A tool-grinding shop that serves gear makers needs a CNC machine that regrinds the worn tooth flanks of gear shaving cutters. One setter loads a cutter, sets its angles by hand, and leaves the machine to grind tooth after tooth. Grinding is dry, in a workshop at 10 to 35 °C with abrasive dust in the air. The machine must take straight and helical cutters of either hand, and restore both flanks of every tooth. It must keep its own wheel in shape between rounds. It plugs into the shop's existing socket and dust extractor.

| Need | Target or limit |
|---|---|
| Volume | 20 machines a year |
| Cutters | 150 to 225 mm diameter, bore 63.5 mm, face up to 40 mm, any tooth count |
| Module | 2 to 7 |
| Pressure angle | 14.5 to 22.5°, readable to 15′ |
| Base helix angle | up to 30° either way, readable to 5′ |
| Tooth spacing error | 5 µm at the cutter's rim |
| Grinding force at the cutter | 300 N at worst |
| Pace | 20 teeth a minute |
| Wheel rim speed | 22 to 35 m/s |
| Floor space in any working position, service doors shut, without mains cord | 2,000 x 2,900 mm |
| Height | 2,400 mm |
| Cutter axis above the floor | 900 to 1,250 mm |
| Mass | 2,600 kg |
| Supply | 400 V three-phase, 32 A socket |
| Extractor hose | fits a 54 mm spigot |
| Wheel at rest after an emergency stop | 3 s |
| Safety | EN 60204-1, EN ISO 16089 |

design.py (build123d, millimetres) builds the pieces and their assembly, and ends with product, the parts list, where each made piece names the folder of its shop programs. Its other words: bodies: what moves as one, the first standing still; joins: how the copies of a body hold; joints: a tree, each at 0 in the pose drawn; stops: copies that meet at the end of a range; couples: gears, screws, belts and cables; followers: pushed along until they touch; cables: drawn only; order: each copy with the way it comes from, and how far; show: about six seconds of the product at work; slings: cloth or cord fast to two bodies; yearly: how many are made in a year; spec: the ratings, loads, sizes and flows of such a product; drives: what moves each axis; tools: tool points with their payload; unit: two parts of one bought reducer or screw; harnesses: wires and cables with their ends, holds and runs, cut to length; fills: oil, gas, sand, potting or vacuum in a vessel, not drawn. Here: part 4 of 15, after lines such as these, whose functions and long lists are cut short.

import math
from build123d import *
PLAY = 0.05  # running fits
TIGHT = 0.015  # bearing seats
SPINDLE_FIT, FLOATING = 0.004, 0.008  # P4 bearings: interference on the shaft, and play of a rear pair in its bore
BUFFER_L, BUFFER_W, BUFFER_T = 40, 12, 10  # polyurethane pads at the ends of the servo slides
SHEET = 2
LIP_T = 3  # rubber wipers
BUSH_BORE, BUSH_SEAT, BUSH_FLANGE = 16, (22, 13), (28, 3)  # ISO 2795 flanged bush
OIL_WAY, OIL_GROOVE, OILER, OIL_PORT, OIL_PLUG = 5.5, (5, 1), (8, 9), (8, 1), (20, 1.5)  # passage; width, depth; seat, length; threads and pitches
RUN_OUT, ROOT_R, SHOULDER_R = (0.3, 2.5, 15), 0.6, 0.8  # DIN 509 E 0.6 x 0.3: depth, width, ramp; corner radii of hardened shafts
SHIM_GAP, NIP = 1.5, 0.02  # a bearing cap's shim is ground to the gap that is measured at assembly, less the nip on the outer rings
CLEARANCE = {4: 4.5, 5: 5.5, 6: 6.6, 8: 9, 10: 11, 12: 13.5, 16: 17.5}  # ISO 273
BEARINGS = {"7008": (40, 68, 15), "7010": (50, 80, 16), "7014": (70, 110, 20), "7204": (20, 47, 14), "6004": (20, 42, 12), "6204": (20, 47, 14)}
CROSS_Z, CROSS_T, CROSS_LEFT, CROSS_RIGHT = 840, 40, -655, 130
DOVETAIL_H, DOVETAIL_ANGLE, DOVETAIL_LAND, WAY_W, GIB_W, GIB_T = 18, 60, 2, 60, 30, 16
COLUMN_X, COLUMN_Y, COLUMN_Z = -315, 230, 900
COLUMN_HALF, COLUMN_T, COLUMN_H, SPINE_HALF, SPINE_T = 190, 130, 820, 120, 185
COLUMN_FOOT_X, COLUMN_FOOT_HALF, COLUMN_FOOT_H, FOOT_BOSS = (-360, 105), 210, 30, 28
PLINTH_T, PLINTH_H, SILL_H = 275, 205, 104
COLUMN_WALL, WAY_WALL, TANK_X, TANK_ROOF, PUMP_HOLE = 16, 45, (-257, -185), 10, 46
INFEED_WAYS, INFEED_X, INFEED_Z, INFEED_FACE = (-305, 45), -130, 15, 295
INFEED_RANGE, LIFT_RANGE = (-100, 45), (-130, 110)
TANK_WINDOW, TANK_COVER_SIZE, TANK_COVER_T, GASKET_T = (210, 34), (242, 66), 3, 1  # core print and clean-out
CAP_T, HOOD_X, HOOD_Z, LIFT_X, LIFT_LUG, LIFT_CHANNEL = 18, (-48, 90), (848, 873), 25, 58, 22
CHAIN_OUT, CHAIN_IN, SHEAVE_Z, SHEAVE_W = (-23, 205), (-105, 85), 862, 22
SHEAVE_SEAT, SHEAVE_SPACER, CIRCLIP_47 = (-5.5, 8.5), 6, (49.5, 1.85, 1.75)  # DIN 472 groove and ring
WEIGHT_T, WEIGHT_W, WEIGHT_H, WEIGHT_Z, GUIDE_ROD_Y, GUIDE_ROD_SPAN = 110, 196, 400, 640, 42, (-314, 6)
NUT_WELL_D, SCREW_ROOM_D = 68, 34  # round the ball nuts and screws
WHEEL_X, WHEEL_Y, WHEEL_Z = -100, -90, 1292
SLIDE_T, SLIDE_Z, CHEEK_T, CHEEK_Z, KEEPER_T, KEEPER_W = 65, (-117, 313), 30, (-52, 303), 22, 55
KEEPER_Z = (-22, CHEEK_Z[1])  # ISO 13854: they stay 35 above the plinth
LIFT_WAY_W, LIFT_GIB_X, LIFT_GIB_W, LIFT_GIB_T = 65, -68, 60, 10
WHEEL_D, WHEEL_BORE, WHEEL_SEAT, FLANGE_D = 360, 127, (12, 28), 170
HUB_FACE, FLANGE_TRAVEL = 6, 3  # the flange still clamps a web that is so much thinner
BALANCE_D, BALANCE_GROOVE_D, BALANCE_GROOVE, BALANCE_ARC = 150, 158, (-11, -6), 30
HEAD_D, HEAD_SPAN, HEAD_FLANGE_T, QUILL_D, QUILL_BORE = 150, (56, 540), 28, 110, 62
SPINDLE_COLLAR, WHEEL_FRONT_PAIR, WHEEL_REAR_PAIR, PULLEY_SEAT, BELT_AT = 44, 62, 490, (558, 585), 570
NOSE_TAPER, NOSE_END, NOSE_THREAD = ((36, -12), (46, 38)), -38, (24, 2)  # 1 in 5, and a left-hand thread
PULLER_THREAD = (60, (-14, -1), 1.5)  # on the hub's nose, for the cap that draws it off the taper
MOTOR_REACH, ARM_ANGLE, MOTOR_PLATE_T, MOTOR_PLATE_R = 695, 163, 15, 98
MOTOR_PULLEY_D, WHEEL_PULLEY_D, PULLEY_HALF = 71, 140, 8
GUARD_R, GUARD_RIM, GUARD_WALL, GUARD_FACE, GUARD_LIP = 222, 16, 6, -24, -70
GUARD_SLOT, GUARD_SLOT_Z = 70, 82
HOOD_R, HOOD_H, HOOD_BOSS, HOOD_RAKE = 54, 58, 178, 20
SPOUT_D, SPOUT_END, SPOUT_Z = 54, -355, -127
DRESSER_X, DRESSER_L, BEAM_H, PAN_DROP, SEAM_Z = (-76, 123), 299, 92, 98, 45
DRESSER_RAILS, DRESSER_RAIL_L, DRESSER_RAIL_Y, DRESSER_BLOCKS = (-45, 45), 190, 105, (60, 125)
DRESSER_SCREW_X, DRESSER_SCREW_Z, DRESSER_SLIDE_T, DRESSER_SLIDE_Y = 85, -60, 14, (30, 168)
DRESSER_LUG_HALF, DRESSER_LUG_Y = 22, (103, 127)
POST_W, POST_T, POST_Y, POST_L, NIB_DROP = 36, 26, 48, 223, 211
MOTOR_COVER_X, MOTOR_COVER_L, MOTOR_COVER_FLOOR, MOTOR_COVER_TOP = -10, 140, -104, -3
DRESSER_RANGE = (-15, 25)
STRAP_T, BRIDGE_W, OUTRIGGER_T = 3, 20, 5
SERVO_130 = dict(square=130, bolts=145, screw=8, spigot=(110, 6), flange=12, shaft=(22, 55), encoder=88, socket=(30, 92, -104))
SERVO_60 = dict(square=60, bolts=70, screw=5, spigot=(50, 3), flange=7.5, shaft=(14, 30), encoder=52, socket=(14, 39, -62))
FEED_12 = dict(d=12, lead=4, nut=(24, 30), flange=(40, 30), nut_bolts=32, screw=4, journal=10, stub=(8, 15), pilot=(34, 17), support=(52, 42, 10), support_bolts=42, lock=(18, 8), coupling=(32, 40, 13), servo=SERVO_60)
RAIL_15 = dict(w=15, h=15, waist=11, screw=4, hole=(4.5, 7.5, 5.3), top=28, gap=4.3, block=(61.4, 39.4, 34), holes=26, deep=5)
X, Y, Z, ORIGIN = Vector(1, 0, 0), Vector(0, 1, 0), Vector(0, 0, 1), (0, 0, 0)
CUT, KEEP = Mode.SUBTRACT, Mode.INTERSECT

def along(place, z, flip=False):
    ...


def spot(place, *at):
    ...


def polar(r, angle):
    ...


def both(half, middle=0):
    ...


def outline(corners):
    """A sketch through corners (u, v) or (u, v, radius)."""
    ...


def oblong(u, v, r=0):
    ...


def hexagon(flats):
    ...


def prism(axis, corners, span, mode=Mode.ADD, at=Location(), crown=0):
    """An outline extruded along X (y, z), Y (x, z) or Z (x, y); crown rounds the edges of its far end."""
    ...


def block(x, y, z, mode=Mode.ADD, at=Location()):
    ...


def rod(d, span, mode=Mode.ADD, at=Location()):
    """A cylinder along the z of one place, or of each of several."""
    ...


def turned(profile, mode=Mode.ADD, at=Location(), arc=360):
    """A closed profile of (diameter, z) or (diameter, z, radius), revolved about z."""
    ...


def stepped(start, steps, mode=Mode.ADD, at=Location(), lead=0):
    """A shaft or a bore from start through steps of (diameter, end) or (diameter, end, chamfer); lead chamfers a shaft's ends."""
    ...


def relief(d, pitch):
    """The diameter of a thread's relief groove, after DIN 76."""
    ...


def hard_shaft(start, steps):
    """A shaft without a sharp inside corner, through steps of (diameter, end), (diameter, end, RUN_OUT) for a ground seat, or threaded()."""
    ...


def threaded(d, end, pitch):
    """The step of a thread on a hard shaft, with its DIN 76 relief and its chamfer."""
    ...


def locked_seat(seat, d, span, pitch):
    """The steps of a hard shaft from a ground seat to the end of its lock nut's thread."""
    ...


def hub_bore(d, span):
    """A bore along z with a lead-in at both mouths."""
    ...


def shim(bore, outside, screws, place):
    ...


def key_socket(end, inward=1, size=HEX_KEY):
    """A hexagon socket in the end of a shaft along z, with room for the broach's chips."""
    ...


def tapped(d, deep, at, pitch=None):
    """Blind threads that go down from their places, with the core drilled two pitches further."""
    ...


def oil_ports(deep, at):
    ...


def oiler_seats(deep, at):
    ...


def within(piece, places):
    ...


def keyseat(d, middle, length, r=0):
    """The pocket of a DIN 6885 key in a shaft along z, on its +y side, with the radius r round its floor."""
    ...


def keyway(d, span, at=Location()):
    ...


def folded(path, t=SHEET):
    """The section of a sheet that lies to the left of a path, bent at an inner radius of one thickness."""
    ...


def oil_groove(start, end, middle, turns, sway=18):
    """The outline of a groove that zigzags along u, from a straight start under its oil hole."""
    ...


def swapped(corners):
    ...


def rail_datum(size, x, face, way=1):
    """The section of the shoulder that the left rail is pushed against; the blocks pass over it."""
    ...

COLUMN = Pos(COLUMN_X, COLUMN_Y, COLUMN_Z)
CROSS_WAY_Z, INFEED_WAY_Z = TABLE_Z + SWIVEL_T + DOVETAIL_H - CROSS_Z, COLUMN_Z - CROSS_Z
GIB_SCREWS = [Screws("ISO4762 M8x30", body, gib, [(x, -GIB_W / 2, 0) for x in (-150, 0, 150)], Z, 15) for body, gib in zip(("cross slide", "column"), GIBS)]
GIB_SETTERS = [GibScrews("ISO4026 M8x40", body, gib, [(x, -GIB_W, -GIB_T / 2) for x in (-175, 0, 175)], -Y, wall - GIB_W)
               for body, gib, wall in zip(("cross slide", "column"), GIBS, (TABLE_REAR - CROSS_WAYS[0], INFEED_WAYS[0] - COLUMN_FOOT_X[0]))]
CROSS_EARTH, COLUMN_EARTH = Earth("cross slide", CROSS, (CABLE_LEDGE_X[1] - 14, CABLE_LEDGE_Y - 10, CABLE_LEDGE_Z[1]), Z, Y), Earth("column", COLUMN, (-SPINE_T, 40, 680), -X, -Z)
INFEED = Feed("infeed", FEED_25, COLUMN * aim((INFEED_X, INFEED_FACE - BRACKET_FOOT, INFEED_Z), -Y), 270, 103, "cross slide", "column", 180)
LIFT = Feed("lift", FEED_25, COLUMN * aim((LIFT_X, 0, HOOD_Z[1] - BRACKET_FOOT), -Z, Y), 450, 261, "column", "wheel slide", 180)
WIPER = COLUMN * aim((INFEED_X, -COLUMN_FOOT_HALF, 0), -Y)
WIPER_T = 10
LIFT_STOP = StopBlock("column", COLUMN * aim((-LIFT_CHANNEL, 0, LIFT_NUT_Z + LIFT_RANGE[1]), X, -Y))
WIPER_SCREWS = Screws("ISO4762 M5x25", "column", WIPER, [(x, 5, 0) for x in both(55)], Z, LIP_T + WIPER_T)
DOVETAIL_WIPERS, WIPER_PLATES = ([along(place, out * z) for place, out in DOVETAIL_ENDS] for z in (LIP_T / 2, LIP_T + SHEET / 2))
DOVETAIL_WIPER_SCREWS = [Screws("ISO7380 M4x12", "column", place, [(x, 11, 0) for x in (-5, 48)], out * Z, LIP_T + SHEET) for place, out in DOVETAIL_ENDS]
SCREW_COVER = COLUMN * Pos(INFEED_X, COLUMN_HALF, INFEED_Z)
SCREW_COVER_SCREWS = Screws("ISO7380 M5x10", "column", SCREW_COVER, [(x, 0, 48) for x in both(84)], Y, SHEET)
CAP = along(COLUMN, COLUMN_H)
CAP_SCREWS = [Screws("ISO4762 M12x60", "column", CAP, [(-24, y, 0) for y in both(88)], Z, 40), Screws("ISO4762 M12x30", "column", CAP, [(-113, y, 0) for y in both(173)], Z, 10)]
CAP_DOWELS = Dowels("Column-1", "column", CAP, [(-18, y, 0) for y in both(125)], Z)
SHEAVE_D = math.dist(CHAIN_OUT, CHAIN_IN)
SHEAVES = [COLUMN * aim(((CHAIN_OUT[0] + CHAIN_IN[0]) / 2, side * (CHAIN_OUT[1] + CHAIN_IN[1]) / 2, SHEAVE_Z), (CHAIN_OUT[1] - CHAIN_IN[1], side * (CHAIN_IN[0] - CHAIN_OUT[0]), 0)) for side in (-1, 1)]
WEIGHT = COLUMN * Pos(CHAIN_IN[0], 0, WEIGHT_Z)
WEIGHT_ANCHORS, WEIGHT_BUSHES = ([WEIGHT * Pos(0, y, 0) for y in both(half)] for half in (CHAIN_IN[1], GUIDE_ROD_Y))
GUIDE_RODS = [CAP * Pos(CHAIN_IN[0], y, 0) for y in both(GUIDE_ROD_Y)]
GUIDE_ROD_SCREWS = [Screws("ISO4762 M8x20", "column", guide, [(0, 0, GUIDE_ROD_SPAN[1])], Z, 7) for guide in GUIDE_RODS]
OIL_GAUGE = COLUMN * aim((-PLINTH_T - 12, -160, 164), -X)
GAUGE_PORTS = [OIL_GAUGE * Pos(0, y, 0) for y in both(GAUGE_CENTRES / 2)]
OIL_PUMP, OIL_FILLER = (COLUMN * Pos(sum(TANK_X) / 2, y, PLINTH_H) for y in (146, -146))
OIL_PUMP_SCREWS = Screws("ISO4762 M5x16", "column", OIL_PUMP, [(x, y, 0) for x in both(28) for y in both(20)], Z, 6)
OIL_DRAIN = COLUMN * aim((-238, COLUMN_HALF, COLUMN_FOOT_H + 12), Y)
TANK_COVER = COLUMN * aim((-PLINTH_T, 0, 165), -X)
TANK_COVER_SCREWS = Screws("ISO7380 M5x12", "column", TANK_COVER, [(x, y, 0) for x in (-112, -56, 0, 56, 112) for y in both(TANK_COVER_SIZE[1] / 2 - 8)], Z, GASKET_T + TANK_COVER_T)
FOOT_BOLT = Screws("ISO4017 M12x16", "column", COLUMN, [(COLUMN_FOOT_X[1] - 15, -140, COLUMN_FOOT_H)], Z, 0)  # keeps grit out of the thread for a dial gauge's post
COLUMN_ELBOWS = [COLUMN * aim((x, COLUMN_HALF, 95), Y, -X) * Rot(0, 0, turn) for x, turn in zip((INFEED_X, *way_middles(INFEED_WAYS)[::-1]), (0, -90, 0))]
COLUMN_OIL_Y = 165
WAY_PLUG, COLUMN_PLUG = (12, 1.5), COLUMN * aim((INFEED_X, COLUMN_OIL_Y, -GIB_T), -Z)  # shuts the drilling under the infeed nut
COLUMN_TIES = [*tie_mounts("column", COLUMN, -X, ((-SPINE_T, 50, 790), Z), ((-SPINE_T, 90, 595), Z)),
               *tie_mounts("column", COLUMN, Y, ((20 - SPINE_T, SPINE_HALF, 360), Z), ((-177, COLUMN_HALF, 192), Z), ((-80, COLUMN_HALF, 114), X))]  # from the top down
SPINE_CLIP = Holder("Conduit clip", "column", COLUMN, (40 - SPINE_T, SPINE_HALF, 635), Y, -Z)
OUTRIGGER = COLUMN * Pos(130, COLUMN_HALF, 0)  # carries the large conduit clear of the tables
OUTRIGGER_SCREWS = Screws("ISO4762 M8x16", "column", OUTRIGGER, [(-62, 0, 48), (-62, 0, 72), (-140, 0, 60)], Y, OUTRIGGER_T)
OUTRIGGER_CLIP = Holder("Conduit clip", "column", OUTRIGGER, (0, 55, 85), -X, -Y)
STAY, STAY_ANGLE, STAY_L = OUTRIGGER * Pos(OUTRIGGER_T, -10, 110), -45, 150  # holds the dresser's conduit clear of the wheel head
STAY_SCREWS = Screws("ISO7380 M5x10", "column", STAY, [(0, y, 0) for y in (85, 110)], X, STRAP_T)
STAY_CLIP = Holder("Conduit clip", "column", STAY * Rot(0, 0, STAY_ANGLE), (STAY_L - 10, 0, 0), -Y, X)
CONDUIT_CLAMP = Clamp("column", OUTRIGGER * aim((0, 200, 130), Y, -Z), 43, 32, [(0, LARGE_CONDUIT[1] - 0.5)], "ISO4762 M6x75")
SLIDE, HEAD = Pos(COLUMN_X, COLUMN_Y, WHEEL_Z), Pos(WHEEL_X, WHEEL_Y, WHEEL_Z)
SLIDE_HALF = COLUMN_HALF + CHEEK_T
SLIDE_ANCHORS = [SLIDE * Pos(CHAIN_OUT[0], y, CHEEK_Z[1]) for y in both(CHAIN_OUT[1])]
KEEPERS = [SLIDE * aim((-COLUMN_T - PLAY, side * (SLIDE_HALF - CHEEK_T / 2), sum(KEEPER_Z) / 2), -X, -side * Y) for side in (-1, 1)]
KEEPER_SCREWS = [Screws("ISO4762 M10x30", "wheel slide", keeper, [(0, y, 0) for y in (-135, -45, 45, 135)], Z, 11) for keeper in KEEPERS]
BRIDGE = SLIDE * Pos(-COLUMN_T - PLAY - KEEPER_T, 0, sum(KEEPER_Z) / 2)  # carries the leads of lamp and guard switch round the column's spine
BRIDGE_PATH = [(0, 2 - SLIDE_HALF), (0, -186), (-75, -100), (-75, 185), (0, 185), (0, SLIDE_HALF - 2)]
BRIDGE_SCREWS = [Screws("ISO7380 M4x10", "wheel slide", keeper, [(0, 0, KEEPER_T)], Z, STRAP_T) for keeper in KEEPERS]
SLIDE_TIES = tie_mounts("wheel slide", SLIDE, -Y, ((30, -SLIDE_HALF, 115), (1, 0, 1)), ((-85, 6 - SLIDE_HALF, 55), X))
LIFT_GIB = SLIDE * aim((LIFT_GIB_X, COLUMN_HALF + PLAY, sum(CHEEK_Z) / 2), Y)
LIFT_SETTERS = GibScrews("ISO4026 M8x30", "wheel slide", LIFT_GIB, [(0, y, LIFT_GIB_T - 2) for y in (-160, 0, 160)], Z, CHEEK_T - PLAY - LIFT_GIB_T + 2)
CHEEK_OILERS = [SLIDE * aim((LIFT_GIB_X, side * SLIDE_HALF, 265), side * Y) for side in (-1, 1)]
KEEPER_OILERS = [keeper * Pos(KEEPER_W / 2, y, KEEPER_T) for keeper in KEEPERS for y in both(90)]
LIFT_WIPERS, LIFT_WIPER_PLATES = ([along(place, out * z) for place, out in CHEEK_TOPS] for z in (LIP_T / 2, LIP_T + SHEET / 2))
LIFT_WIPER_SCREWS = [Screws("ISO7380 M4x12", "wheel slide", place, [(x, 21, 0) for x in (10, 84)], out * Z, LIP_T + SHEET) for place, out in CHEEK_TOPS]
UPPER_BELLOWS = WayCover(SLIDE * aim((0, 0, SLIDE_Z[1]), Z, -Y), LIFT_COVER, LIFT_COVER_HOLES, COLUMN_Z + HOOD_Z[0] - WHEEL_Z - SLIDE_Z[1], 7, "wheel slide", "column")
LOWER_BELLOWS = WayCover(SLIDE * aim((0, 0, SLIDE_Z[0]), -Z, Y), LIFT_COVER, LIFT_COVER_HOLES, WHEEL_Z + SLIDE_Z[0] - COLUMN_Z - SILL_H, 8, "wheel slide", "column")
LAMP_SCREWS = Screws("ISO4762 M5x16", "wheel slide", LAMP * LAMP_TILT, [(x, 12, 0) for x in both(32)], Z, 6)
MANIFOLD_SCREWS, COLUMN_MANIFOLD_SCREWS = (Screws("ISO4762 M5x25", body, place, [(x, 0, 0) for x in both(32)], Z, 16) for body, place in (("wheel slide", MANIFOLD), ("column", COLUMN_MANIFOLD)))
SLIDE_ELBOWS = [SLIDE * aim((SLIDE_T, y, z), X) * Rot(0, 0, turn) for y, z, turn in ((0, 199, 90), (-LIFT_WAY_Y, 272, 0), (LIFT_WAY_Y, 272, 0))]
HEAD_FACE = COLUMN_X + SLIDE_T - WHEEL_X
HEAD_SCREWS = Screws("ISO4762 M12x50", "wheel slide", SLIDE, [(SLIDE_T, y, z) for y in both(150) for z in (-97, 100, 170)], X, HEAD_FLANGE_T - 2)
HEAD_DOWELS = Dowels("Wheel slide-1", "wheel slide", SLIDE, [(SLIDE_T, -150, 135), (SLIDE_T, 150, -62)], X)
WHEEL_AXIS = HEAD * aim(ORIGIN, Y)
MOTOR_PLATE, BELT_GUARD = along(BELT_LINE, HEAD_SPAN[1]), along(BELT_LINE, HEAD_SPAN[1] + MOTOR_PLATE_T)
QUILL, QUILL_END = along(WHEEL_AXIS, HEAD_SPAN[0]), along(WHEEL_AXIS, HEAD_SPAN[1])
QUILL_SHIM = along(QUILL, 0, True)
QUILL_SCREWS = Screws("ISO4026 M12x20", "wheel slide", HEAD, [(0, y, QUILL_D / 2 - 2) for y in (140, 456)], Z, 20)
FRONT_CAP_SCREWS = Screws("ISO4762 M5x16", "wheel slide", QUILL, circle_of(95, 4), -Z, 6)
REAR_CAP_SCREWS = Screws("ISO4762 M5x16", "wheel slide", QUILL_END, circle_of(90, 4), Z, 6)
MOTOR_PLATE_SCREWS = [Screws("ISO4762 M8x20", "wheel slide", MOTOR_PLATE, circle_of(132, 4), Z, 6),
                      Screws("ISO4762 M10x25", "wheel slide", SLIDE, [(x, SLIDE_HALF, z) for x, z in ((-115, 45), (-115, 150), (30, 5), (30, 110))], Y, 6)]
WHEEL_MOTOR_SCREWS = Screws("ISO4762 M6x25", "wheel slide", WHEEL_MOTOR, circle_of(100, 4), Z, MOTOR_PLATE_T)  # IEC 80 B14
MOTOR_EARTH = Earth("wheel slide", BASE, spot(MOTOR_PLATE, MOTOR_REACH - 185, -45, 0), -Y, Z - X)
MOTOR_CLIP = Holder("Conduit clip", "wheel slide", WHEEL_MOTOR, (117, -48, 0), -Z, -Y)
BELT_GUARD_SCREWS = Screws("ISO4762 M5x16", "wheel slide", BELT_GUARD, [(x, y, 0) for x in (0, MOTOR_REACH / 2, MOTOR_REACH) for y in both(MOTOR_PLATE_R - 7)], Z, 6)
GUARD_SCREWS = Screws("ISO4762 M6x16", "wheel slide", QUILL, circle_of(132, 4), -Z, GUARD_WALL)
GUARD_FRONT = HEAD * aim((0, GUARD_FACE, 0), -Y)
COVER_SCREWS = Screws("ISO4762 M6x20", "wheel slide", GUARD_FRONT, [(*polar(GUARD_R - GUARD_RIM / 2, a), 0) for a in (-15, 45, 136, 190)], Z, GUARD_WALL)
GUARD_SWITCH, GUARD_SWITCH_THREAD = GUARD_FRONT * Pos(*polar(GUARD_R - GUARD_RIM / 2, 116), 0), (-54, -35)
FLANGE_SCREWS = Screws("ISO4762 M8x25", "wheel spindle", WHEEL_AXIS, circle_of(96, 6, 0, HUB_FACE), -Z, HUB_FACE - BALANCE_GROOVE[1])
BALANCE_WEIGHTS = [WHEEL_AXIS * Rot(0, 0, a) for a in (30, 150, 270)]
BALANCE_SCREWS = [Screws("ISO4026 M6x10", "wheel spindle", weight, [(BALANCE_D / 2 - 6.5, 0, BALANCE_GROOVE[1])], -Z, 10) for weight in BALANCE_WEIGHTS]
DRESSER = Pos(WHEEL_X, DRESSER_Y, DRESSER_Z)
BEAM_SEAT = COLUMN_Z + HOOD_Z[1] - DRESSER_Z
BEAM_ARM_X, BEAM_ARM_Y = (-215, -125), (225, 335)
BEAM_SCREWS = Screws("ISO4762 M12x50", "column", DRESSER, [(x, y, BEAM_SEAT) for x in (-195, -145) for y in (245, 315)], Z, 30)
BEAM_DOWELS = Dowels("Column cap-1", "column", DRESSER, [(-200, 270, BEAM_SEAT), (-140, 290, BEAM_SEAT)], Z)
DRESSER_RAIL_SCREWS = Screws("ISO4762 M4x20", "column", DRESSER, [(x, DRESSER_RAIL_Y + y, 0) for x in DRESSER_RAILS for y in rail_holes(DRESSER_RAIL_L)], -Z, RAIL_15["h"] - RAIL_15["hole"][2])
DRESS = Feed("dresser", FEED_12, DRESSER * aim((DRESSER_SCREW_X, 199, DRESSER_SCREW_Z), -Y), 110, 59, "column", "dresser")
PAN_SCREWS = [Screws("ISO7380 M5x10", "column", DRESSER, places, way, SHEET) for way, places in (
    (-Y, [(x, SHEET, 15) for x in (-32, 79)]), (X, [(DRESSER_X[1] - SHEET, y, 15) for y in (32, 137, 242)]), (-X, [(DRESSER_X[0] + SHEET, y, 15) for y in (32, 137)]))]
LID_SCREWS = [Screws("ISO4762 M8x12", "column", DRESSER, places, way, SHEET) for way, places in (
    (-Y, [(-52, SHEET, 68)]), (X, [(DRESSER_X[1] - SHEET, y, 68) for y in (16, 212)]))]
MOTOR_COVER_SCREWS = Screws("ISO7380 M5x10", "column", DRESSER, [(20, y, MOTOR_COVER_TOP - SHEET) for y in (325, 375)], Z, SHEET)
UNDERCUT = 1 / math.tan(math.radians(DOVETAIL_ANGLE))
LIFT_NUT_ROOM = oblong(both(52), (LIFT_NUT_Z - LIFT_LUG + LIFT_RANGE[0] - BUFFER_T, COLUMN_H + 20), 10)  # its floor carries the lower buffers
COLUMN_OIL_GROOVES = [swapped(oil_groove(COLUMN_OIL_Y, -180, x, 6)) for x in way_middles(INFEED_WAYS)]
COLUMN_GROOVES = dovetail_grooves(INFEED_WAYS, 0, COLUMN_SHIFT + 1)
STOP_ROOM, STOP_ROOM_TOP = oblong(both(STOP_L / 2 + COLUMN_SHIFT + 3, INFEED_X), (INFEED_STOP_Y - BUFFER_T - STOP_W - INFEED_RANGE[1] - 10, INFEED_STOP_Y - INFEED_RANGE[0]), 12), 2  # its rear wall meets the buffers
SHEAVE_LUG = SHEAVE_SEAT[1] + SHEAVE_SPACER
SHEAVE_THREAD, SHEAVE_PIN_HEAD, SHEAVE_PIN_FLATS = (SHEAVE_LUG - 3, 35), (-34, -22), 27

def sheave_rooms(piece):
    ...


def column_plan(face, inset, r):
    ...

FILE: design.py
def column_casting():
    left, right = COLUMN_FOOT_X
    room = both(COLUMN_HALF - 18)
    with BuildPart() as column:
        prism("Z", oblong(COLUMN_FOOT_X, both(COLUMN_FOOT_HALF), 20), (-GIB_T, COLUMN_FOOT_H), crown=8)
        prism("Y", [(left + 10, 20), (right - 10, 20), (SLIDE_T + 8, SILL_H - 18), (SLIDE_T + 14, SILL_H - 14), (SLIDE_T + 14, SILL_H), (-20, SILL_H), (-20, PLINTH_H), (-PLINTH_T, PLINTH_H, 4), (-PLINTH_T, 115, 40)], both(COLUMN_HALF))
        prism("Z", column_plan(0, 0, 16), (COLUMN_FOOT_H, COLUMN_H))
        prism("Y", [(-COLUMN_T, PLINTH_H), (15 - PLINTH_T, PLINTH_H), (-SPINE_T, 390), (-COLUMN_T, 390)], both(SPINE_HALF - COLUMN_WALL))  # buttress
        prism("Z", oblong(both(12), both(37), 10), (-20, 0), at=COLUMN.inverse() * OIL_GAUGE)
        prism("Z", column_plan(-WAY_WALL, COLUMN_WALL, 6), (COLUMN_FOOT_H, COLUMN_H), CUT)  # well of the counterweight
        prism("Y", [(TANK_X[0], COLUMN_FOOT_H, 5), (TANK_X[1], COLUMN_FOOT_H, 5), (TANK_X[1], PLINTH_H - TANK_ROOF), (TANK_X[0], PLINTH_H - TANK_ROOF)], room, CUT)  # tank of the way oil
        prism("Y", [(TANK_X[0] + 12, PLINTH_H - TANK_ROOF), (TANK_X[1], PLINTH_H - TANK_ROOF), (TANK_X[1], 343, 6)], both(SPINE_HALF - 2 * COLUMN_WALL), CUT)
        for y in (-96, 0, 96):  # cores under the sill
            prism("X", oblong(both(40, y), (COLUMN_FOOT_H, SILL_H - 24), 10), (-WAY_WALL, 56), CUT, crown=8)
        block(both(40, INFEED_X), both(COLUMN_HALF - 5), (0, INFEED_Z + 40))  # tunnel of the infeed screw
        rod(28, (0, 112), at=Pos(INFEED_X, COLUMN_OIL_Y, 0))
        rod(32, (-60, 0), at=CAP_SCREWS[1].on(COLUMN))
        rod(FOOT_BOSS, (-COLUMN_FOOT_H, 0), at=FOOT_BOLT.on(COLUMN))
        rod(FOOT_BOSS, (0, 52), CUT, FOOT_BOLT.on(COLUMN))
        rod(PUMP_HOLE - 8, (-TANK_ROOF, 0), CUT, within(COLUMN, [OIL_PUMP]))
        prism("Z", oblong(*[both(side / 2) for side in TANK_WINDOW], 12), (-PLINTH_T - TANK_X[0], 0), CUT, COLUMN.inverse() * TANK_COVER)
        sheave_rooms(COLUMN)
    return column.part


def make_column():
    casting = column_casting()
    with BuildPart() as column:
        add(casting)
        prism("X", LIFT_NUT_ROOM, (-LIFT_CHANNEL, 0), CUT)
        LIFT_STOP.seat(COLUMN)
        stepped(-40, [(NUT_WELL_D, 0), (SCREW_ROOM_D, INFEED.length)], CUT, COLUMN.inverse() * INFEED.nut)
        INFEED.nut_seat(COLUMN)
        prism("Z", STOP_ROOM, (-GIB_T, STOP_ROOM_TOP), CUT)
        for groove, oil in zip(COLUMN_GROOVES, COLUMN_OIL_GROOVES):
            prism("Y", groove, both(COLUMN_FOOT_HALF), CUT)
            prism("Z", oil, (0, OIL_GROOVE[1]), CUT)
        for elbow in within(COLUMN, COLUMN_ELBOWS):
            oil_ports(COLUMN_HALF - COLUMN_OIL_Y, elbow)
            rod(10.5, (-GIB_T, spot(elbow).Z + 5), CUT, Pos(spot(elbow).X, COLUMN_OIL_Y, 0))
        rod(WAY_PLUG[0], (-GIB_T - INFEED_Z, 0), CUT, COLUMN.inverse() * COLUMN_PLUG)
        rod(PUMP_HOLE, (-TANK_ROOF, 0), CUT, within(COLUMN, [OIL_PUMP]))
        rod(OIL_PLUG[0], (-20, 0), CUT, within(COLUMN, (OIL_FILLER, OIL_DRAIN)))
        oil_ports(TANK_X[0] - spot(COLUMN.inverse() * OIL_GAUGE).X, within(COLUMN, GAUGE_PORTS))
        GIB_SCREWS[1].clear(COLUMN, 80)
        for screws in (LIFT_STOP, OIL_PUMP_SCREWS):
            rod(screws.d, (-30, 0), CUT, screws.on(COLUMN))
        for screws in (*CAP_SCREWS, GIB_SETTERS[1], WIPER_SCREWS, *DOVETAIL_WIPER_SCREWS, SCREW_COVER_SCREWS, TANK_COVER_SCREWS, FOOT_BOLT, COLUMN_MANIFOLD_SCREWS, LOWER_BELLOWS.end_screws, COLUMN_EARTH, *COLUMN_TIES, SPINE_CLIP, OUTRIGGER_SCREWS):
            screws.tap(COLUMN)
        CAP_DOWELS.ream(COLUMN)
    return column.part


def make_outrigger():
    clamp = spot(OUTRIGGER.inverse() * CONDUIT_CLAMP.place)
    reach, (low, high) = clamp.Y + 15, both(CONDUIT_CLAMP.half + 2, clamp.Z)
    with BuildPart() as bracket:
        prism("Z", folded([(-155, 0), (OUTRIGGER_T, 0), (OUTRIGGER_T, reach)], OUTRIGGER_T), (0, high))
        prism("X", [(0, 35), (60, 35, 20), (reach, low, 8), (reach, high, 8), (reach - 40, high, 8), (110, 122, 20), (42, 122, 8), (30, 85, 4), (0, 85)], both(200), KEEP)
        OUTRIGGER_SCREWS.clear(OUTRIGGER)
        for screws in (OUTRIGGER_CLIP, STAY_SCREWS, CONDUIT_CLAMP.screws):
            screws.tap_through(OUTRIGGER)
    return bracket.part


def make_conduit_stay():
    with BuildPart() as stay:
        prism("Z", folded([(0, 120), (0, 0), polar(STAY_L, STAY_ANGLE)], STRAP_T), both(BRIDGE_W / 2))
        STAY_SCREWS.clear(STAY)
        STAY_CLIP.tap_through(STAY)
    return stay.part


def tank_lid(span):
    with BuildPart() as lid:
        prism("Z", oblong(*[both(side / 2) for side in TANK_COVER_SIZE], 8), span)
        TANK_COVER_SCREWS.clear(TANK_COVER)
    return lid.part


def make_tank_gasket():
    return tank_lid((0, GASKET_T))


def make_tank_cover():
    return tank_lid((GASKET_T, GASKET_T + TANK_COVER_T))


def wiper_plan(gap):
    low = CROSS_T - INFEED_WAY_Z + gap
    return [(-113, low), (113, low), (113, -5), (70, 28, 8), (-70, 28, 8), (-113, -5)]


def make_way_wiper():
    with BuildPart() as wiper:
        prism("Z", wiper_plan(3), (LIP_T, LIP_T + WIPER_T))
        WIPER_SCREWS.clear(WIPER)
    return wiper.part


def make_wiper_lip():
    with BuildPart() as lip:
        prism("Z", wiper_plan(0), (0, LIP_T))
        WIPER_SCREWS.clear(WIPER)
    return lip.part


def dovetail_wiper(t, gap):
    """It follows the top and the flank of a way at a gap."""
    edge = DOVETAIL_LAND * UNDERCUT - gap
    with BuildPart() as wiper:
        prism("Z", [(-16, -GIB_T, 2), (GIB_T * UNDERCUT - gap, -GIB_T, 1), (edge, -DOVETAIL_LAND), (edge, gap), (WAY_W, gap, 1), (WAY_W, 20, 2), (-16, 20, 2)], both(t / 2))
        rod(CLEARANCE[4], both(10), CUT, DOVETAIL_WIPER_SCREWS[0].on(DOVETAIL_WIPERS[0]))
    return wiper.part


def make_dovetail_wiper():
    return dovetail_wiper(LIP_T, 0)


def make_wiper_plate():
    return dovetail_wiper(SHEET, 2)


def make_screw_cover():  # it rides over the infeed drive
    half, foot = SERVO_130["square"] / 2 + 3 + SHEET, COLUMN_FOOT_HALF - COLUMN_HALF
    with BuildPart() as cover:
        prism("Y", folded([(half, -30), (half, half), (-half, half), (-half, -30)]), (2 * SHEET, foot + INFEED_RANGE[1] - INFEED_RANGE[0] + 10))
        prism("X", oblong(both(foot + 3), (-40, COLUMN_FOOT_H + 2 - INFEED_Z), 3), both(half), CUT)
        for side in (-1, 1):
            prism("Z", folded([(side * (half - SHEET), 3 * SHEET), (side * (half - SHEET), 0), (side * (half + 24), 0)][::side]), (36, 60))
        SCREW_COVER_SCREWS.clear(SCREW_COVER)
    return cover.part


def cap_casting():
    low, high = (z - COLUMN_H for z in HOOD_Z)
    with BuildPart() as cap:
        prism("Z", column_plan(0, -2, 18), (0, CAP_T))
        prism("Y", [(HOOD_X[0], CAP_T), (0, CAP_T), (0, low), (HOOD_X[1], low), (HOOD_X[1], high), (HOOD_X[0], high)], both(COLUMN_HALF + 10))
        for sheave in within(CAP, SHEAVES):
            block(both(SHEAVE_D / 2 + 12), both(60), both(SHEAVE_W / 2 + 2), CUT, sheave)
            prism("Z", [(-22, -30), (22, -30), (22, 22, 21), (-22, 22, 21)], (SHEAVE_W / 2 + 2, 50), at=sheave)
    return cap.part


def make_column_cap():
    casting, lugs = cap_casting(), [along(sheave, SHEAVE_LUG, True) for sheave in within(CAP, SHEAVES)]
    with BuildPart() as cap:
        add(casting)
        rod(32, (0, 3), CUT, lugs)
        tapped(20, SHEAVE_THREAD[1] + 3 - SHEAVE_LUG, lugs, 1.5)
        rod(BUSH_BORE, (0, GUIDE_ROD_SPAN[1]), CUT, within(CAP, GUIDE_RODS))
        LIFT.bracket_seat(CAP, HOOD_Z[1] - HOOD_Z[0])
        BEAM_SCREWS.tap_through(CAP)
        UPPER_BELLOWS.end_screws.tap(CAP)
        for screws in (*CAP_SCREWS, *GUIDE_ROD_SCREWS):
            screws.clear(CAP, 25)
        CAP_DOWELS.ream(CAP, True)
        BEAM_DOWELS.ream(CAP)
    return cap.part


def make_sheave():
    tread, half, (low, high) = round(SHEAVE_D) - 14, SHEAVE_W / 2, SHEAVE_SEAT
    with BuildPart() as sheave:
        stepped(-half, [(tread + 12, 3 - half), (tread, half - 3), (tread + 12, half)], lead=0.5)
        stepped(-half, [(BEARINGS["6204"][1] - TIGHT, high), (41, half)], CUT)
        rod(CIRCLIP_47[0], (low - CIRCLIP_47[1], low), CUT)
    return sheave.part


def make_sheave_pin():
    with BuildPart() as pin:
        prism("Z", hexagon(SHEAVE_PIN_FLATS), SHEAVE_PIN_HEAD)
        stepped(SHEAVE_PIN_HEAD[1] - 2, [(26, SHEAVE_SEAT[0]), (20, SHEAVE_THREAD[1])], lead=1)
    return pin.part


def make_sheave_spacer():
    with BuildPart() as spacer:
        turned(oblong((20.2, 27), (SHEAVE_SEAT[1], SHEAVE_LUG)))
    return spacer.part


def make_counterweight():
    bushes = within(WEIGHT, WEIGHT_BUSHES)
    with BuildPart() as weight:
        prism("Z", oblong(both(WEIGHT_T / 2), both(WEIGHT_W / 2), 8), (-WEIGHT_H, 0))
        rod(BUSH_SEAT[0], (-BUSH_SEAT[1] - 2, 0), CUT, bushes)
        rod(BUSH_BORE + 5, (COLUMN_H + GUIDE_ROD_SPAN[0] - WEIGHT_Z + LIFT_RANGE[0] - 6, 0), CUT, bushes)
        tapped(12, 24, within(WEIGHT, WEIGHT_ANCHORS))
        tapped(16, 30, Location())  # for an eye bolt
    return weight.part


def make_guide_rod():
    with BuildPart() as guide:
        rod(BUSH_BORE, GUIDE_ROD_SPAN)
        GUIDE_ROD_SCREWS[0].tap(GUIDE_RODS[0])
    return guide.part


# ---------------------------------------------------------------- Wheel slide and head

LIFT_GIB_ROOM = oblong(both(LIFT_GIB_W / 2 + 0.2, LIFT_GIB_X), (COLUMN_HALF, COLUMN_HALF + PLAY + LIFT_GIB_T + 0.5))
SLIDE_OIL_GROOVES = [swapped(oil_groove(spot(elbow).Z, SLIDE_Z[0] + 25, spot(elbow).Y, 6)) for elbow in within(SLIDE, SLIDE_ELBOWS[1:])]


def slide_casting():
    nut = spot(SLIDE.inverse() * LIFT.nut).Z
    with BuildPart() as slide:
        block((0, SLIDE_T), both(SLIDE_HALF), (SLIDE_Z[0], CHEEK_Z[1]))
        fillet(slide.edges().filter_by(Axis.Z).group_by(Axis.X)[-1], 10)
        block((0, SLIDE_T), both(COLUMN_HALF + 2), (CHEEK_Z[1], SLIDE_Z[1]))
        block((0, 2), both(COLUMN_HALF - LIFT_WAY_W), SLIDE_Z, CUT)  # relief between the ways
        for side in (-1, 1):
            block((-COLUMN_T - PLAY, 0), (side * (COLUMN_HALF + PLAY), side * SLIDE_HALF), CHEEK_Z)
            for z in ((SLIDE_Z[0] + 25, 85), (100, SLIDE_Z[1] - 30)):
                prism("X", oblong(both(32, side * 88), z, 15), (0, 42), CUT, crown=8)
        prism("Y", oblong((-124, -6), (-30, 255), 6), (-SLIDE_HALF, 6 - SLIDE_HALF), CUT)
        block((-14, 2), both(40), (nut - LIFT_LUG, nut))
    return slide.part


def make_wheel_slide():
    casting, elbows = slide_casting(), within(SLIDE, SLIDE_ELBOWS)
    with BuildPart() as slide:
        add(casting)
        prism("Z", LIFT_GIB_ROOM, CHEEK_Z, CUT)
        for groove in SLIDE_OIL_GROOVES:
            prism("X", groove, (0, OIL_GROOVE[1]), CUT)
        stepped(-110, [(NUT_WELL_D, 0), (SCREW_ROOM_D, 330)], CUT, SLIDE.inverse() * LIFT.nut)
        LIFT.nut_seat(SLIDE)
        oil_ports(SLIDE_T - LIFT_X, elbows[0])
        oil_ports(SLIDE_T, elbows[1:])
        oiler_seats(CHEEK_T, within(SLIDE, CHEEK_OILERS))
        tapped(12, 24, within(SLIDE, SLIDE_ANCHORS))
        for screws in (*KEEPER_SCREWS, *LIFT_WIPER_SCREWS, LIFT_SETTERS, HEAD_SCREWS, MOTOR_PLATE_SCREWS[1], LAMP_SCREWS, MANIFOLD_SCREWS, UPPER_BELLOWS.lug_screws, LOWER_BELLOWS.lug_screws, *SLIDE_TIES):
            screws.tap(SLIDE)
        HEAD_DOWELS.ream(SLIDE)
    return slide.part


def make_lead_bridge():
    with BuildPart() as bridge:
        prism("Z", folded(BRIDGE_PATH, STRAP_T), both(BRIDGE_W / 2))
        for screws in BRIDGE_SCREWS:
            screws.clear(BRIDGE)
    return bridge.part


def make_keeper():
    with BuildPart() as keeper:
        block((-CHEEK_T / 2, KEEPER_W - CHEEK_T / 2), both((KEEPER_Z[1] - KEEPER_Z[0]) / 2), (0, KEEPER_T))
        KEEPER_SCREWS[0].clear(KEEPERS[0], 11)
        BRIDGE_SCREWS[0].tap(KEEPERS[0], SHEET)
        oiler_seats(KEEPER_T, within(KEEPERS[0], KEEPER_OILERS[:2]))
    return keeper.part


def make_lift_gib():
    with BuildPart() as gib:
        block(both(LIFT_GIB_W / 2), both((CHEEK_Z[1] - CHEEK_Z[0]) / 2), (0, LIFT_GIB_T))
        rod(LIFT_SETTERS.d + 0.2, (0, LIFT_GIB_T), CUT, LIFT_SETTERS.on(LIFT_GIB))  # seats of the screws' tips
        rod(OIL_WAY, (-CHEEK_T, 0), CUT, LIFT_GIB.inverse() * CHEEK_OILERS[1])
    return gib.part


def lift_wiper(t, gap):
    """It lies on a cheek and its keeper, follows the side and the back way at a gap, and narrows past the chain's anchor."""
    back, reach, neck = CHEEK_T - KEEPER_W, COLUMN_T - 1, COLUMN_T + CHAIN_OUT[0] - 14
    with BuildPart() as wiper:
        prism("Z", [(-gap, gap), (reach, gap, 1), (reach, 5.5, 1), (neck, 5.5, 3), (neck, CHEEK_T - 2, 2), (-KEEPER_T, CHEEK_T - 2, 2), (-KEEPER_T, back, 2), (-gap, back, 1)], both(t / 2))
        rod(CLEARANCE[4], both(10), CUT, LIFT_WIPER_SCREWS[0].on(LIFT_WIPERS[0]))
    return wiper.part


def make_lift_wiper():
    return lift_wiper(LIP_T, 0)


def make_lift_wiper_plate():
    return lift_wiper(SHEET, 2)

def head_casting():
    middle, back = COLUMN_Y - WHEEL_Y, HEAD_FACE + HEAD_FLANGE_T
    axis = HEAD.inverse() * WHEEL_AXIS
    with BuildPart() as head:
        prism("X", oblong(both(170, middle), (SLIDE_Z[0], 190), 18), (HEAD_FACE, back))
        prism("X", oblong(both(155, middle), both(60), 18), (back, 0))
        fillet(head.faces().filter_by(Plane.YZ).filter_by_position(Axis.X, back - 1, back + 1)[0].inner_wires()[0].edges(), 8)
        rod(HEAD_D, HEAD_SPAN, at=axis)
        for y in both(90, middle):
            prism("Y", [(back, 50), (-20, 50), (-20, 70), (back, 175)], both(8, y))
        prism("X", oblong(both(135, middle), both(42), 15), (HEAD_FACE, -HEAD_D / 2), CUT, crown=8)
        stepped(HEAD_SPAN[0], [(QUILL_D - 10, 190), (QUILL_D + 6, 406), (QUILL_D - 10, HEAD_SPAN[1])], CUT, axis)
    return head.part


def make_wheel_head():
    casting = head_casting()
    with BuildPart() as head:
        add(casting)
        rod(QUILL_D, HEAD_SPAN, CUT, HEAD.inverse() * WHEEL_AXIS)
        rod(12, (0, HEAD_D / 2), CUT, Pos(-95, COLUMN_Y - WHEEL_Y, 0))  # for an eye bolt
        HEAD_SCREWS.clear(HEAD, 2)
        HEAD_DOWELS.ream(HEAD, True)
        QUILL_SCREWS.tap_through(HEAD, 25)
        for screws in (GUARD_SCREWS, MOTOR_PLATE_SCREWS[0]):
            screws.tap(HEAD)
    return head.part


QUILL_L, *QUILL_STEPS = (z - HEAD_SPAN[0] for z in (HEAD_SPAN[1], WHEEL_FRONT_PAIR + 32, WHEEL_FRONT_PAIR + 54, WHEEL_REAR_PAIR - 4))


def make_quill():
    front, nut_room, rear = QUILL_STEPS
    with BuildPart() as quill:
        stepped(0, [(QUILL_D - 0.03, QUILL_L)], lead=1)
        stepped(0, [(BEARINGS["7010"][1], front), (73, nut_room), (QUILL_BORE, rear), (BEARINGS["7008"][1] + FLOATING, QUILL_L)], CUT)
        for seat in QUILL_SCREWS.on(QUILL):  # necks for the set screws
            turned(oblong((-2 * spot(seat).Y, QUILL_D), both(7, spot(seat).Z)), CUT)
        FRONT_CAP_SCREWS.tap(QUILL)
        REAR_CAP_SCREWS.tap(QUILL)
    return quill.part


def make_quill_front_cap():
    with BuildPart() as cap:
        stepped(-12, [(QUILL_D - 2, -SHIM_GAP), (BEARINGS["7010"][1] - PLAY, WHEEL_FRONT_PAIR - HEAD_SPAN[0])], lead=0.5)
        stepped(-12, [(58.6, -9), (63, -7), (58.6, -4), (63, -2), (58.6, 2), (70, 6)], CUT)  # labyrinth
        FRONT_CAP_SCREWS.clear(QUILL, 6)
    return cap.part


def make_quill_shim():
    return shim(BEARINGS["7010"][1], QUILL_D - 2, FRONT_CAP_SCREWS, QUILL_SHIM)


def make_quill_rear_cap():
    with BuildPart() as cap:
        stepped(-4, [(BEARINGS["7008"][1] - PLAY, 0), (QUILL_D - 2, 12)], lead=0.5)
        stepped(-4, [(36.6, 1), (41, 3), (36.6, 6), (41, 8), (36.6, 12)], CUT)  # labyrinth
        REAR_CAP_SCREWS.clear(QUILL_END, 6)
    return cap.part


SPINDLE_THREADS = [(NOSE_THREAD[0], (NOSE_END, NOSE_TAPER[0][1] - 4), NOSE_THREAD[1]), (50, (WHEEL_FRONT_PAIR + 33, WHEEL_FRONT_PAIR + 48), 1.5),
                   (40, (WHEEL_REAR_PAIR + 31, WHEEL_REAR_PAIR + 45), 1.5), (25, (PULLEY_SEAT[1] + 1, PULLEY_SEAT[1] + 14), 1.5)]  # diameter, span, pitch


def make_wheel_spindle():
    small, large = NOSE_TAPER
    front, rear, tail = (locked_seat(seat, *size) for seat, size in zip((50 + SPINDLE_FIT, 40 + SPINDLE_FIT, 30), SPINDLE_THREADS[1:]))
    with BuildPart() as spindle:
        hard_shaft(NOSE_END, [threaded(NOSE_THREAD[0], small[1], NOSE_THREAD[1]), (small[0] - 2, large[1]), (large[0], SPINDLE_COLLAR, RUN_OUT), (58, WHEEL_FRONT_PAIR),
                              *front, (46, WHEEL_REAR_PAIR), *rear, (36, PULLEY_SEAT[0]), *tail])
        turned([(0, small[1]), small, large, (0, large[1])])
        keyseat(30, BELT_AT + 1, 20, ROOT_R)
        key_socket(NOSE_END)  # holds the spindle against the spanner on its nut
    return spindle.part


WHEEL_NUT_FLATS, WHEEL_NUT_H = 46, 20


def make_wheel_nut():  # left-hand thread, so that the wheel's drag tightens it
    with BuildPart() as nut:
        prism("Z", hexagon(WHEEL_NUT_FLATS), (0, WHEEL_NUT_H))
        turned([(NOSE_THREAD[0], 0), (WHEEL_NUT_FLATS - 1, 0), (WHEEL_NUT_FLATS + 9, 3), (WHEEL_NUT_FLATS + 9, WHEEL_NUT_H - 3), (WHEEL_NUT_FLATS - 1, WHEEL_NUT_H), (NOSE_THREAD[0], WHEEL_NUT_H)], KEEP)
    return nut.part


def make_wheel_hub():
    (small, large), (d, span, pitch) = NOSE_TAPER, PULLER_THREAD
    with BuildPart() as hub:
        stepped(small[1] - 2, [(d, span[1]), (relief(d, pitch), HUB_FACE), (WHEEL_BORE - PLAY, WHEEL_SEAT[1], 1), (FLANGE_D, large[1])], lead=1)  # ISO 666 seat 127
        turned([(0, small[1] - 5), (small[0] - 1, small[1] - 5), large, (0, large[1])], CUT)
        FLANGE_SCREWS.tap(WHEEL_AXIS, FLANGE_TRAVEL)
    return hub.part


def make_wheel_flange():
    lip, floor = BALANCE_GROOVE
    with BuildPart() as flange:
        stepped(lip - 6, [(FLANGE_D, WHEEL_SEAT[0])], lead=1)
        stepped(lip - 6, [(BALANCE_D, lip), (BALANCE_GROOVE_D, floor - 0.8), (BALANCE_D, floor), (61, HUB_FACE - FLANGE_TRAVEL), (WHEEL_BORE, WHEEL_SEAT[0])], CUT)  # it bears on the wheel alone
        FLANGE_SCREWS.clear(WHEEL_AXIS)
    return flange.part


def make_balance_weight():  # its set screw lifts the tongue against the flange's lip
    lip, sole, inner = BALANCE_GROOVE[0], BALANCE_GROOVE[1] - 1, BALANCE_D - 26
    with BuildPart() as weight:
        turned([(inner, sole), (inner, lip - 5), (BALANCE_D, lip - 5), (BALANCE_D, lip), (BALANCE_GROOVE_D - 1, lip), (BALANCE_GROOVE_D - 1, sole)], at=Rot(0, 0, -BALANCE_ARC / 2), arc=BALANCE_ARC)
        BALANCE_SCREWS[0].tap_through(BALANCE_WEIGHTS[0], 12)
    return weight.part


def belt_section(d, depth):
    """ISO 4183 section Z about the pitch diameter d, as (diameter, z)."""
    narrow = 5 - depth * math.tan(math.radians(19))
    return [(d + 5, -5), (d + 5, 5), (d + 5 - 2 * depth, narrow), (d + 5 - 2 * depth, -narrow)]


def belt_pulley(d, hub, bore, span):
    with BuildPart() as pulley:
        stepped(span[0], [(hub, -PULLEY_HALF), (d + 5, PULLEY_HALF, 0.5), (hub, span[1])], lead=1)
        turned(belt_section(d, 10), CUT)
        hub_bore(bore, span)
        keyway(bore, span)
    return pulley.part


def make_wheel_pulley():
    return belt_pulley(WHEEL_PULLEY_D, 56, 30, [z - BELT_AT for z in PULLEY_SEAT])


def make_motor_pulley():
    return belt_pulley(MOTOR_PULLEY_D, 42, 19, [HEAD_SPAN[1] + z - BELT_AT for z in (0, 40)])


def belt_plan(r):
    return oblong((-r, MOTOR_REACH + r), both(r), r)


def belt_slot(d, x=MOTOR_REACH, y=0):
    """The motor slides 10 each way to take the belt off or to tension it."""
    return oblong(both(d / 2 + 10, x), both(d / 2, y), d / 2)


MOTOR_SLOTS = [belt_slot(CLEARANCE[6], spot(seat).X, spot(seat).Y) for seat in WHEEL_MOTOR_SCREWS.on(MOTOR_PLATE)]
MOTOR_HUB_SLOT, MOTOR_RECESS, MOTOR_RECESS_T = belt_slot(46), belt_slot(80.1), 3.5


def make_motor_plate():
    with BuildPart() as plate:
        prism("Z", belt_plan(MOTOR_PLATE_R), (0, MOTOR_PLATE_T))
        rod(QUILL_D + 1, (0, MOTOR_PLATE_T), CUT)
        rod(24, (0, 50), CUT, LIFT_SETTERS.on(MOTOR_PLATE)[1])
        for slot in (MOTOR_HUB_SLOT, *MOTOR_SLOTS):
            prism("Z", slot, (0, MOTOR_PLATE_T), CUT)
        prism("Z", MOTOR_RECESS, (0, MOTOR_RECESS_T), CUT)
        for screws in MOTOR_PLATE_SCREWS:
            screws.clear(MOTOR_PLATE, 9)
        for screws in (BELT_GUARD_SCREWS, MOTOR_EARTH, MOTOR_CLIP):
            rod(screws.d, (-MOTOR_PLATE_T, 0), CUT, screws.on(MOTOR_PLATE))
    return plate.part


def belt_guard_casting():
    with BuildPart() as guard:
        prism("Z", belt_plan(MOTOR_PLATE_R), (0, GUARD_WALL))
        prism("Z", belt_plan(MOTOR_PLATE_R - 13), (0, 62), crown=12)
        prism("Z", belt_plan(MOTOR_PLATE_R - 13 - GUARD_WALL), (0, 62 - GUARD_WALL), CUT, crown=12 - GUARD_WALL)
    return guard.part


def make_belt_guard():
    casting = belt_guard_casting()
    with BuildPart() as guard:
        add(casting)
        BELT_GUARD_SCREWS.clear(BELT_GUARD)
    return guard.part


GUARD_MOUTH = [(-64, GUARD_LIP, 20), (-114, -121, 80), (-168, -190), (-168, -260), (260, -260), (260, GUARD_LIP)]


def spout(wall, mode):
    flare, middle = SPOUT_END + 60, 4
    neck = Plane.YZ.offset(flare) * Pos(middle, SPOUT_Z) * Rot(0, 0, 45) * Face(Wire([Edge.make_circle(SPOUT_D / 2 - wall, start_angle=a, end_angle=a + 90) for a in (180, 270, 0, 90)]))
    mouth = Plane.YZ.offset(-150) * outline(oblong(both(26 - wall, middle - 1), (-178 + wall, -48 - wall)))
    loft([neck, mouth], ruled=True, mode=mode)
    extrude(neck, flare - SPOUT_END, dir=-X, mode=mode)


def guard_casting():
    axis, back, d = HEAD.inverse() * WHEEL_AXIS, HEAD_SPAN[0], 2 * GUARD_R
    with BuildPart() as guard:
        turned([(0, GUARD_FACE), (d, GUARD_FACE), (d, 26, 5), (224, back), (0, back)], at=axis)
        spout(0, Mode.ADD)
        prism("Y", [polar(GUARD_R + 2, 19), polar(GUARD_R + 2, 41), polar(GUARD_R - 14, 41), polar(GUARD_R - 14, 19)], (8, 92))  # spark shield
        rod(GUARD_RIM - 1, (GUARD_SWITCH_THREAD[0], -10), at=HEAD.inverse() * GUARD_SWITCH)
        turned([(0, GUARD_FACE), (d - 2 * GUARD_RIM, GUARD_FACE), (d - 2 * GUARD_RIM, 20, 3), (220, back - GUARD_WALL), (220, back), (0, back)], CUT, axis)
        spout(GUARD_WALL, CUT)
        prism("Y", GUARD_MOUTH, (GUARD_FACE, back), CUT)
        turned(oblong((114, 226), (back - GUARD_WALL, back)), at=axis)
        block(both(GUARD_SLOT / 2), (GUARD_FACE, 8), (GUARD_SLOT_Z, GUARD_R), CUT)
    return guard.part


def make_wheel_guard():
    casting = guard_casting()
    with BuildPart() as guard:
        add(casting)
        rod(8, GUARD_SWITCH_THREAD, CUT, HEAD.inverse() * GUARD_SWITCH)  # M8x1
        rod(CLEARANCE[8], (GUARD_SWITCH_THREAD[1], 0), CUT, HEAD.inverse() * GUARD_SWITCH)
        GUARD_SCREWS.clear(HEAD)
        COVER_SCREWS.tap(HEAD)
    return guard.part


def hood(wall, mode):
    plan = lambda r, end, rake=0: [(rake - r, -r, r), (end, -r, 10 - wall), (end, r, 10 - wall), (rake - r, r, r)]
    low, high = (0 if wall else GUARD_WALL), GUARD_WALL + HOOD_H - wall
    solid = Solid.make_loft([(Pos(0, 0, z) * outline(plan(r - wall, end - wall, rake))).outer_wire() for z, r, end, rake in ((low, HOOD_R + 12, GUARD_R + 8, 0), (high, HOOD_R, GUARD_R, HOOD_RAKE))], ruled=True)
    add(Rot(0, 0, ARM_ANGLE) * solid.fillet(9 - wall, solid.faces().sort_by(Axis.Z)[-1].edges()), mode=mode)
    if not wall:
        prism("Z", plan(HOOD_R + 12, GUARD_R + 8), (0, GUARD_WALL), at=Rot(0, 0, ARM_ANGLE))


def cover_casting():
    top = GUARD_WALL + HOOD_H
    with BuildPart() as cover:
        rod(2 * GUARD_R, (0, GUARD_WALL))
        prism("Z", GUARD_MOUTH, (0, GUARD_WALL), CUT)
        hood(0, Mode.ADD)
        turned([(0, top - 2), (84, top - 2), (80, top + 9, 4), (0, top + 9)], at=Pos(*polar(HOOD_BOSS - 8, ARM_ANGLE)))
        prism("Y", [(40, 2), (GUARD_R - 4, 2), (GUARD_R - 4, GUARD_WALL + 3), (40, GUARD_WALL + 38)], both(5))  # rib
        hood(GUARD_WALL, CUT)
        prism("Z", oblong(both(GUARD_SLOT / 2), (GUARD_SLOT_Z, GUARD_R + 10), 4), (0, GUARD_WALL), CUT)
    return cover.part


def make_guard_cover():
    casting = cover_casting()
    with BuildPart() as cover:
        add(casting)
        COVER_SCREWS.clear(GUARD_FRONT)
    return cover.part


# ---------------------------------------------------------------- Dresser

DRESSER_SCREW = DRESSER.inverse() * DRESS.place
DRESSER_WINDOW = oblong([spot(DRESSER_SCREW, 0, 0, z).Y for z in (DRESS.seat_at, DRESS.motor_at + 12)], (DRESSER_SCREW_Z - 34, DRESSER_SCREW_Z + 30))  # room of support and coupling
SHIELD_T, SHIELD_GROOVE, POST_SLOT = 6, 1.5, POST_T / 2 + 3
SHIELD_REACH = POST_SLOT + DRESSER_RANGE[1] - DRESSER_RANGE[0] + 3  # covers the pan's slot over the whole travel
DRESSER_DATUM = rail_datum(RAIL_15, DRESSER_RAILS[0], 0, -1)
LUG_WINDOW = oblong(both(DRESSER_LUG_HALF + 2), (DRESSER_LUG_Y[0] - BUFFER_T - DRESSER_RANGE[1], DRESSER_LUG_Y[1] + BUFFER_T - DRESSER_RANGE[0]), 4)


def beam_casting():
    x, rear = (DRESSER_X[0] + SHEET, DRESSER_X[1] - SHEET), DRESSER_L - SHEET
    (left, right), (near, far) = BEAM_ARM_X, BEAM_ARM_Y
    with BuildPart() as beam:
        prism("Z", oblong(x, (SHEET, rear), 4), (0, BEAM_H), crown=3)
        prism("Z", [(x[0] + 5, near), (x[0] + 5, rear), (right, rear, 8), (right, far, 8), (left, far, 8), (left, near, 8)], (BEAM_SEAT, BEAM_H - 6))
        prism("Z", oblong((x[0] + 22, x[1] - 22), (SHEET + 22, rear - 22), 15), (BEAM_H, 24), CUT, crown=8)
        block(both(34), (-33, -DRESSER_SCREW_Z), (DRESS.motor_at, -2), at=DRESSER_SCREW)  # seat of support and servo
        prism("X", [(rear - 30, 0), (rear - 30, -26), (rear + 90, -26), (rear + 90, MOTOR_COVER_TOP - SHEET), (rear, MOTOR_COVER_TOP - SHEET), (rear, 0)], (5, 35))  # carries the motor cover
        block(both(DRESSER_LUG_HALF), DRESSER_LUG_Y, (-RAIL_15["top"] - DRESSER_SLIDE_T, 0))  # end stop, in the slide's window
        prism("X", [(DRESSER_LUG_Y[0] - 12, 0), (DRESSER_LUG_Y[0], -20), (DRESSER_LUG_Y[1], -20), (DRESSER_LUG_Y[1] + 12, 0)], both(DRESSER_LUG_HALF))
        prism("Y", DRESSER_DATUM, both(DRESSER_RAIL_L / 2, DRESSER_RAIL_Y))
    return beam.part


def make_dresser_beam():
    casting = beam_casting()
    with BuildPart() as beam:
        add(casting)
        prism("X", DRESSER_WINDOW, both(35, DRESSER_SCREW_X), CUT)
        rod(FEED_12["pilot"][0] + PLAY, (DRESS.seat_at, 0), CUT, DRESSER_SCREW)
        rod(SERVO_60["spigot"][0] + PLAY, (DRESS.motor_at, DRESS.motor_at + 12), CUT, DRESSER_SCREW)
        rod(12, (0, 30), CUT, Pos(-15, 215, 0))  # for an eye bolt
        BEAM_SCREWS.clear(DRESSER, 50)
        BEAM_DOWELS.ream(DRESSER, True)
        for screws in (DRESS.support_screws, DRESS.motor_screws):
            rod(screws.d, (-17, 0), CUT, screws.on(DRESSER))
        for screws in (DRESSER_RAIL_SCREWS, MOTOR_COVER_SCREWS, *PAN_SCREWS, *LID_SCREWS):
            screws.tap(DRESSER)
    return beam.part
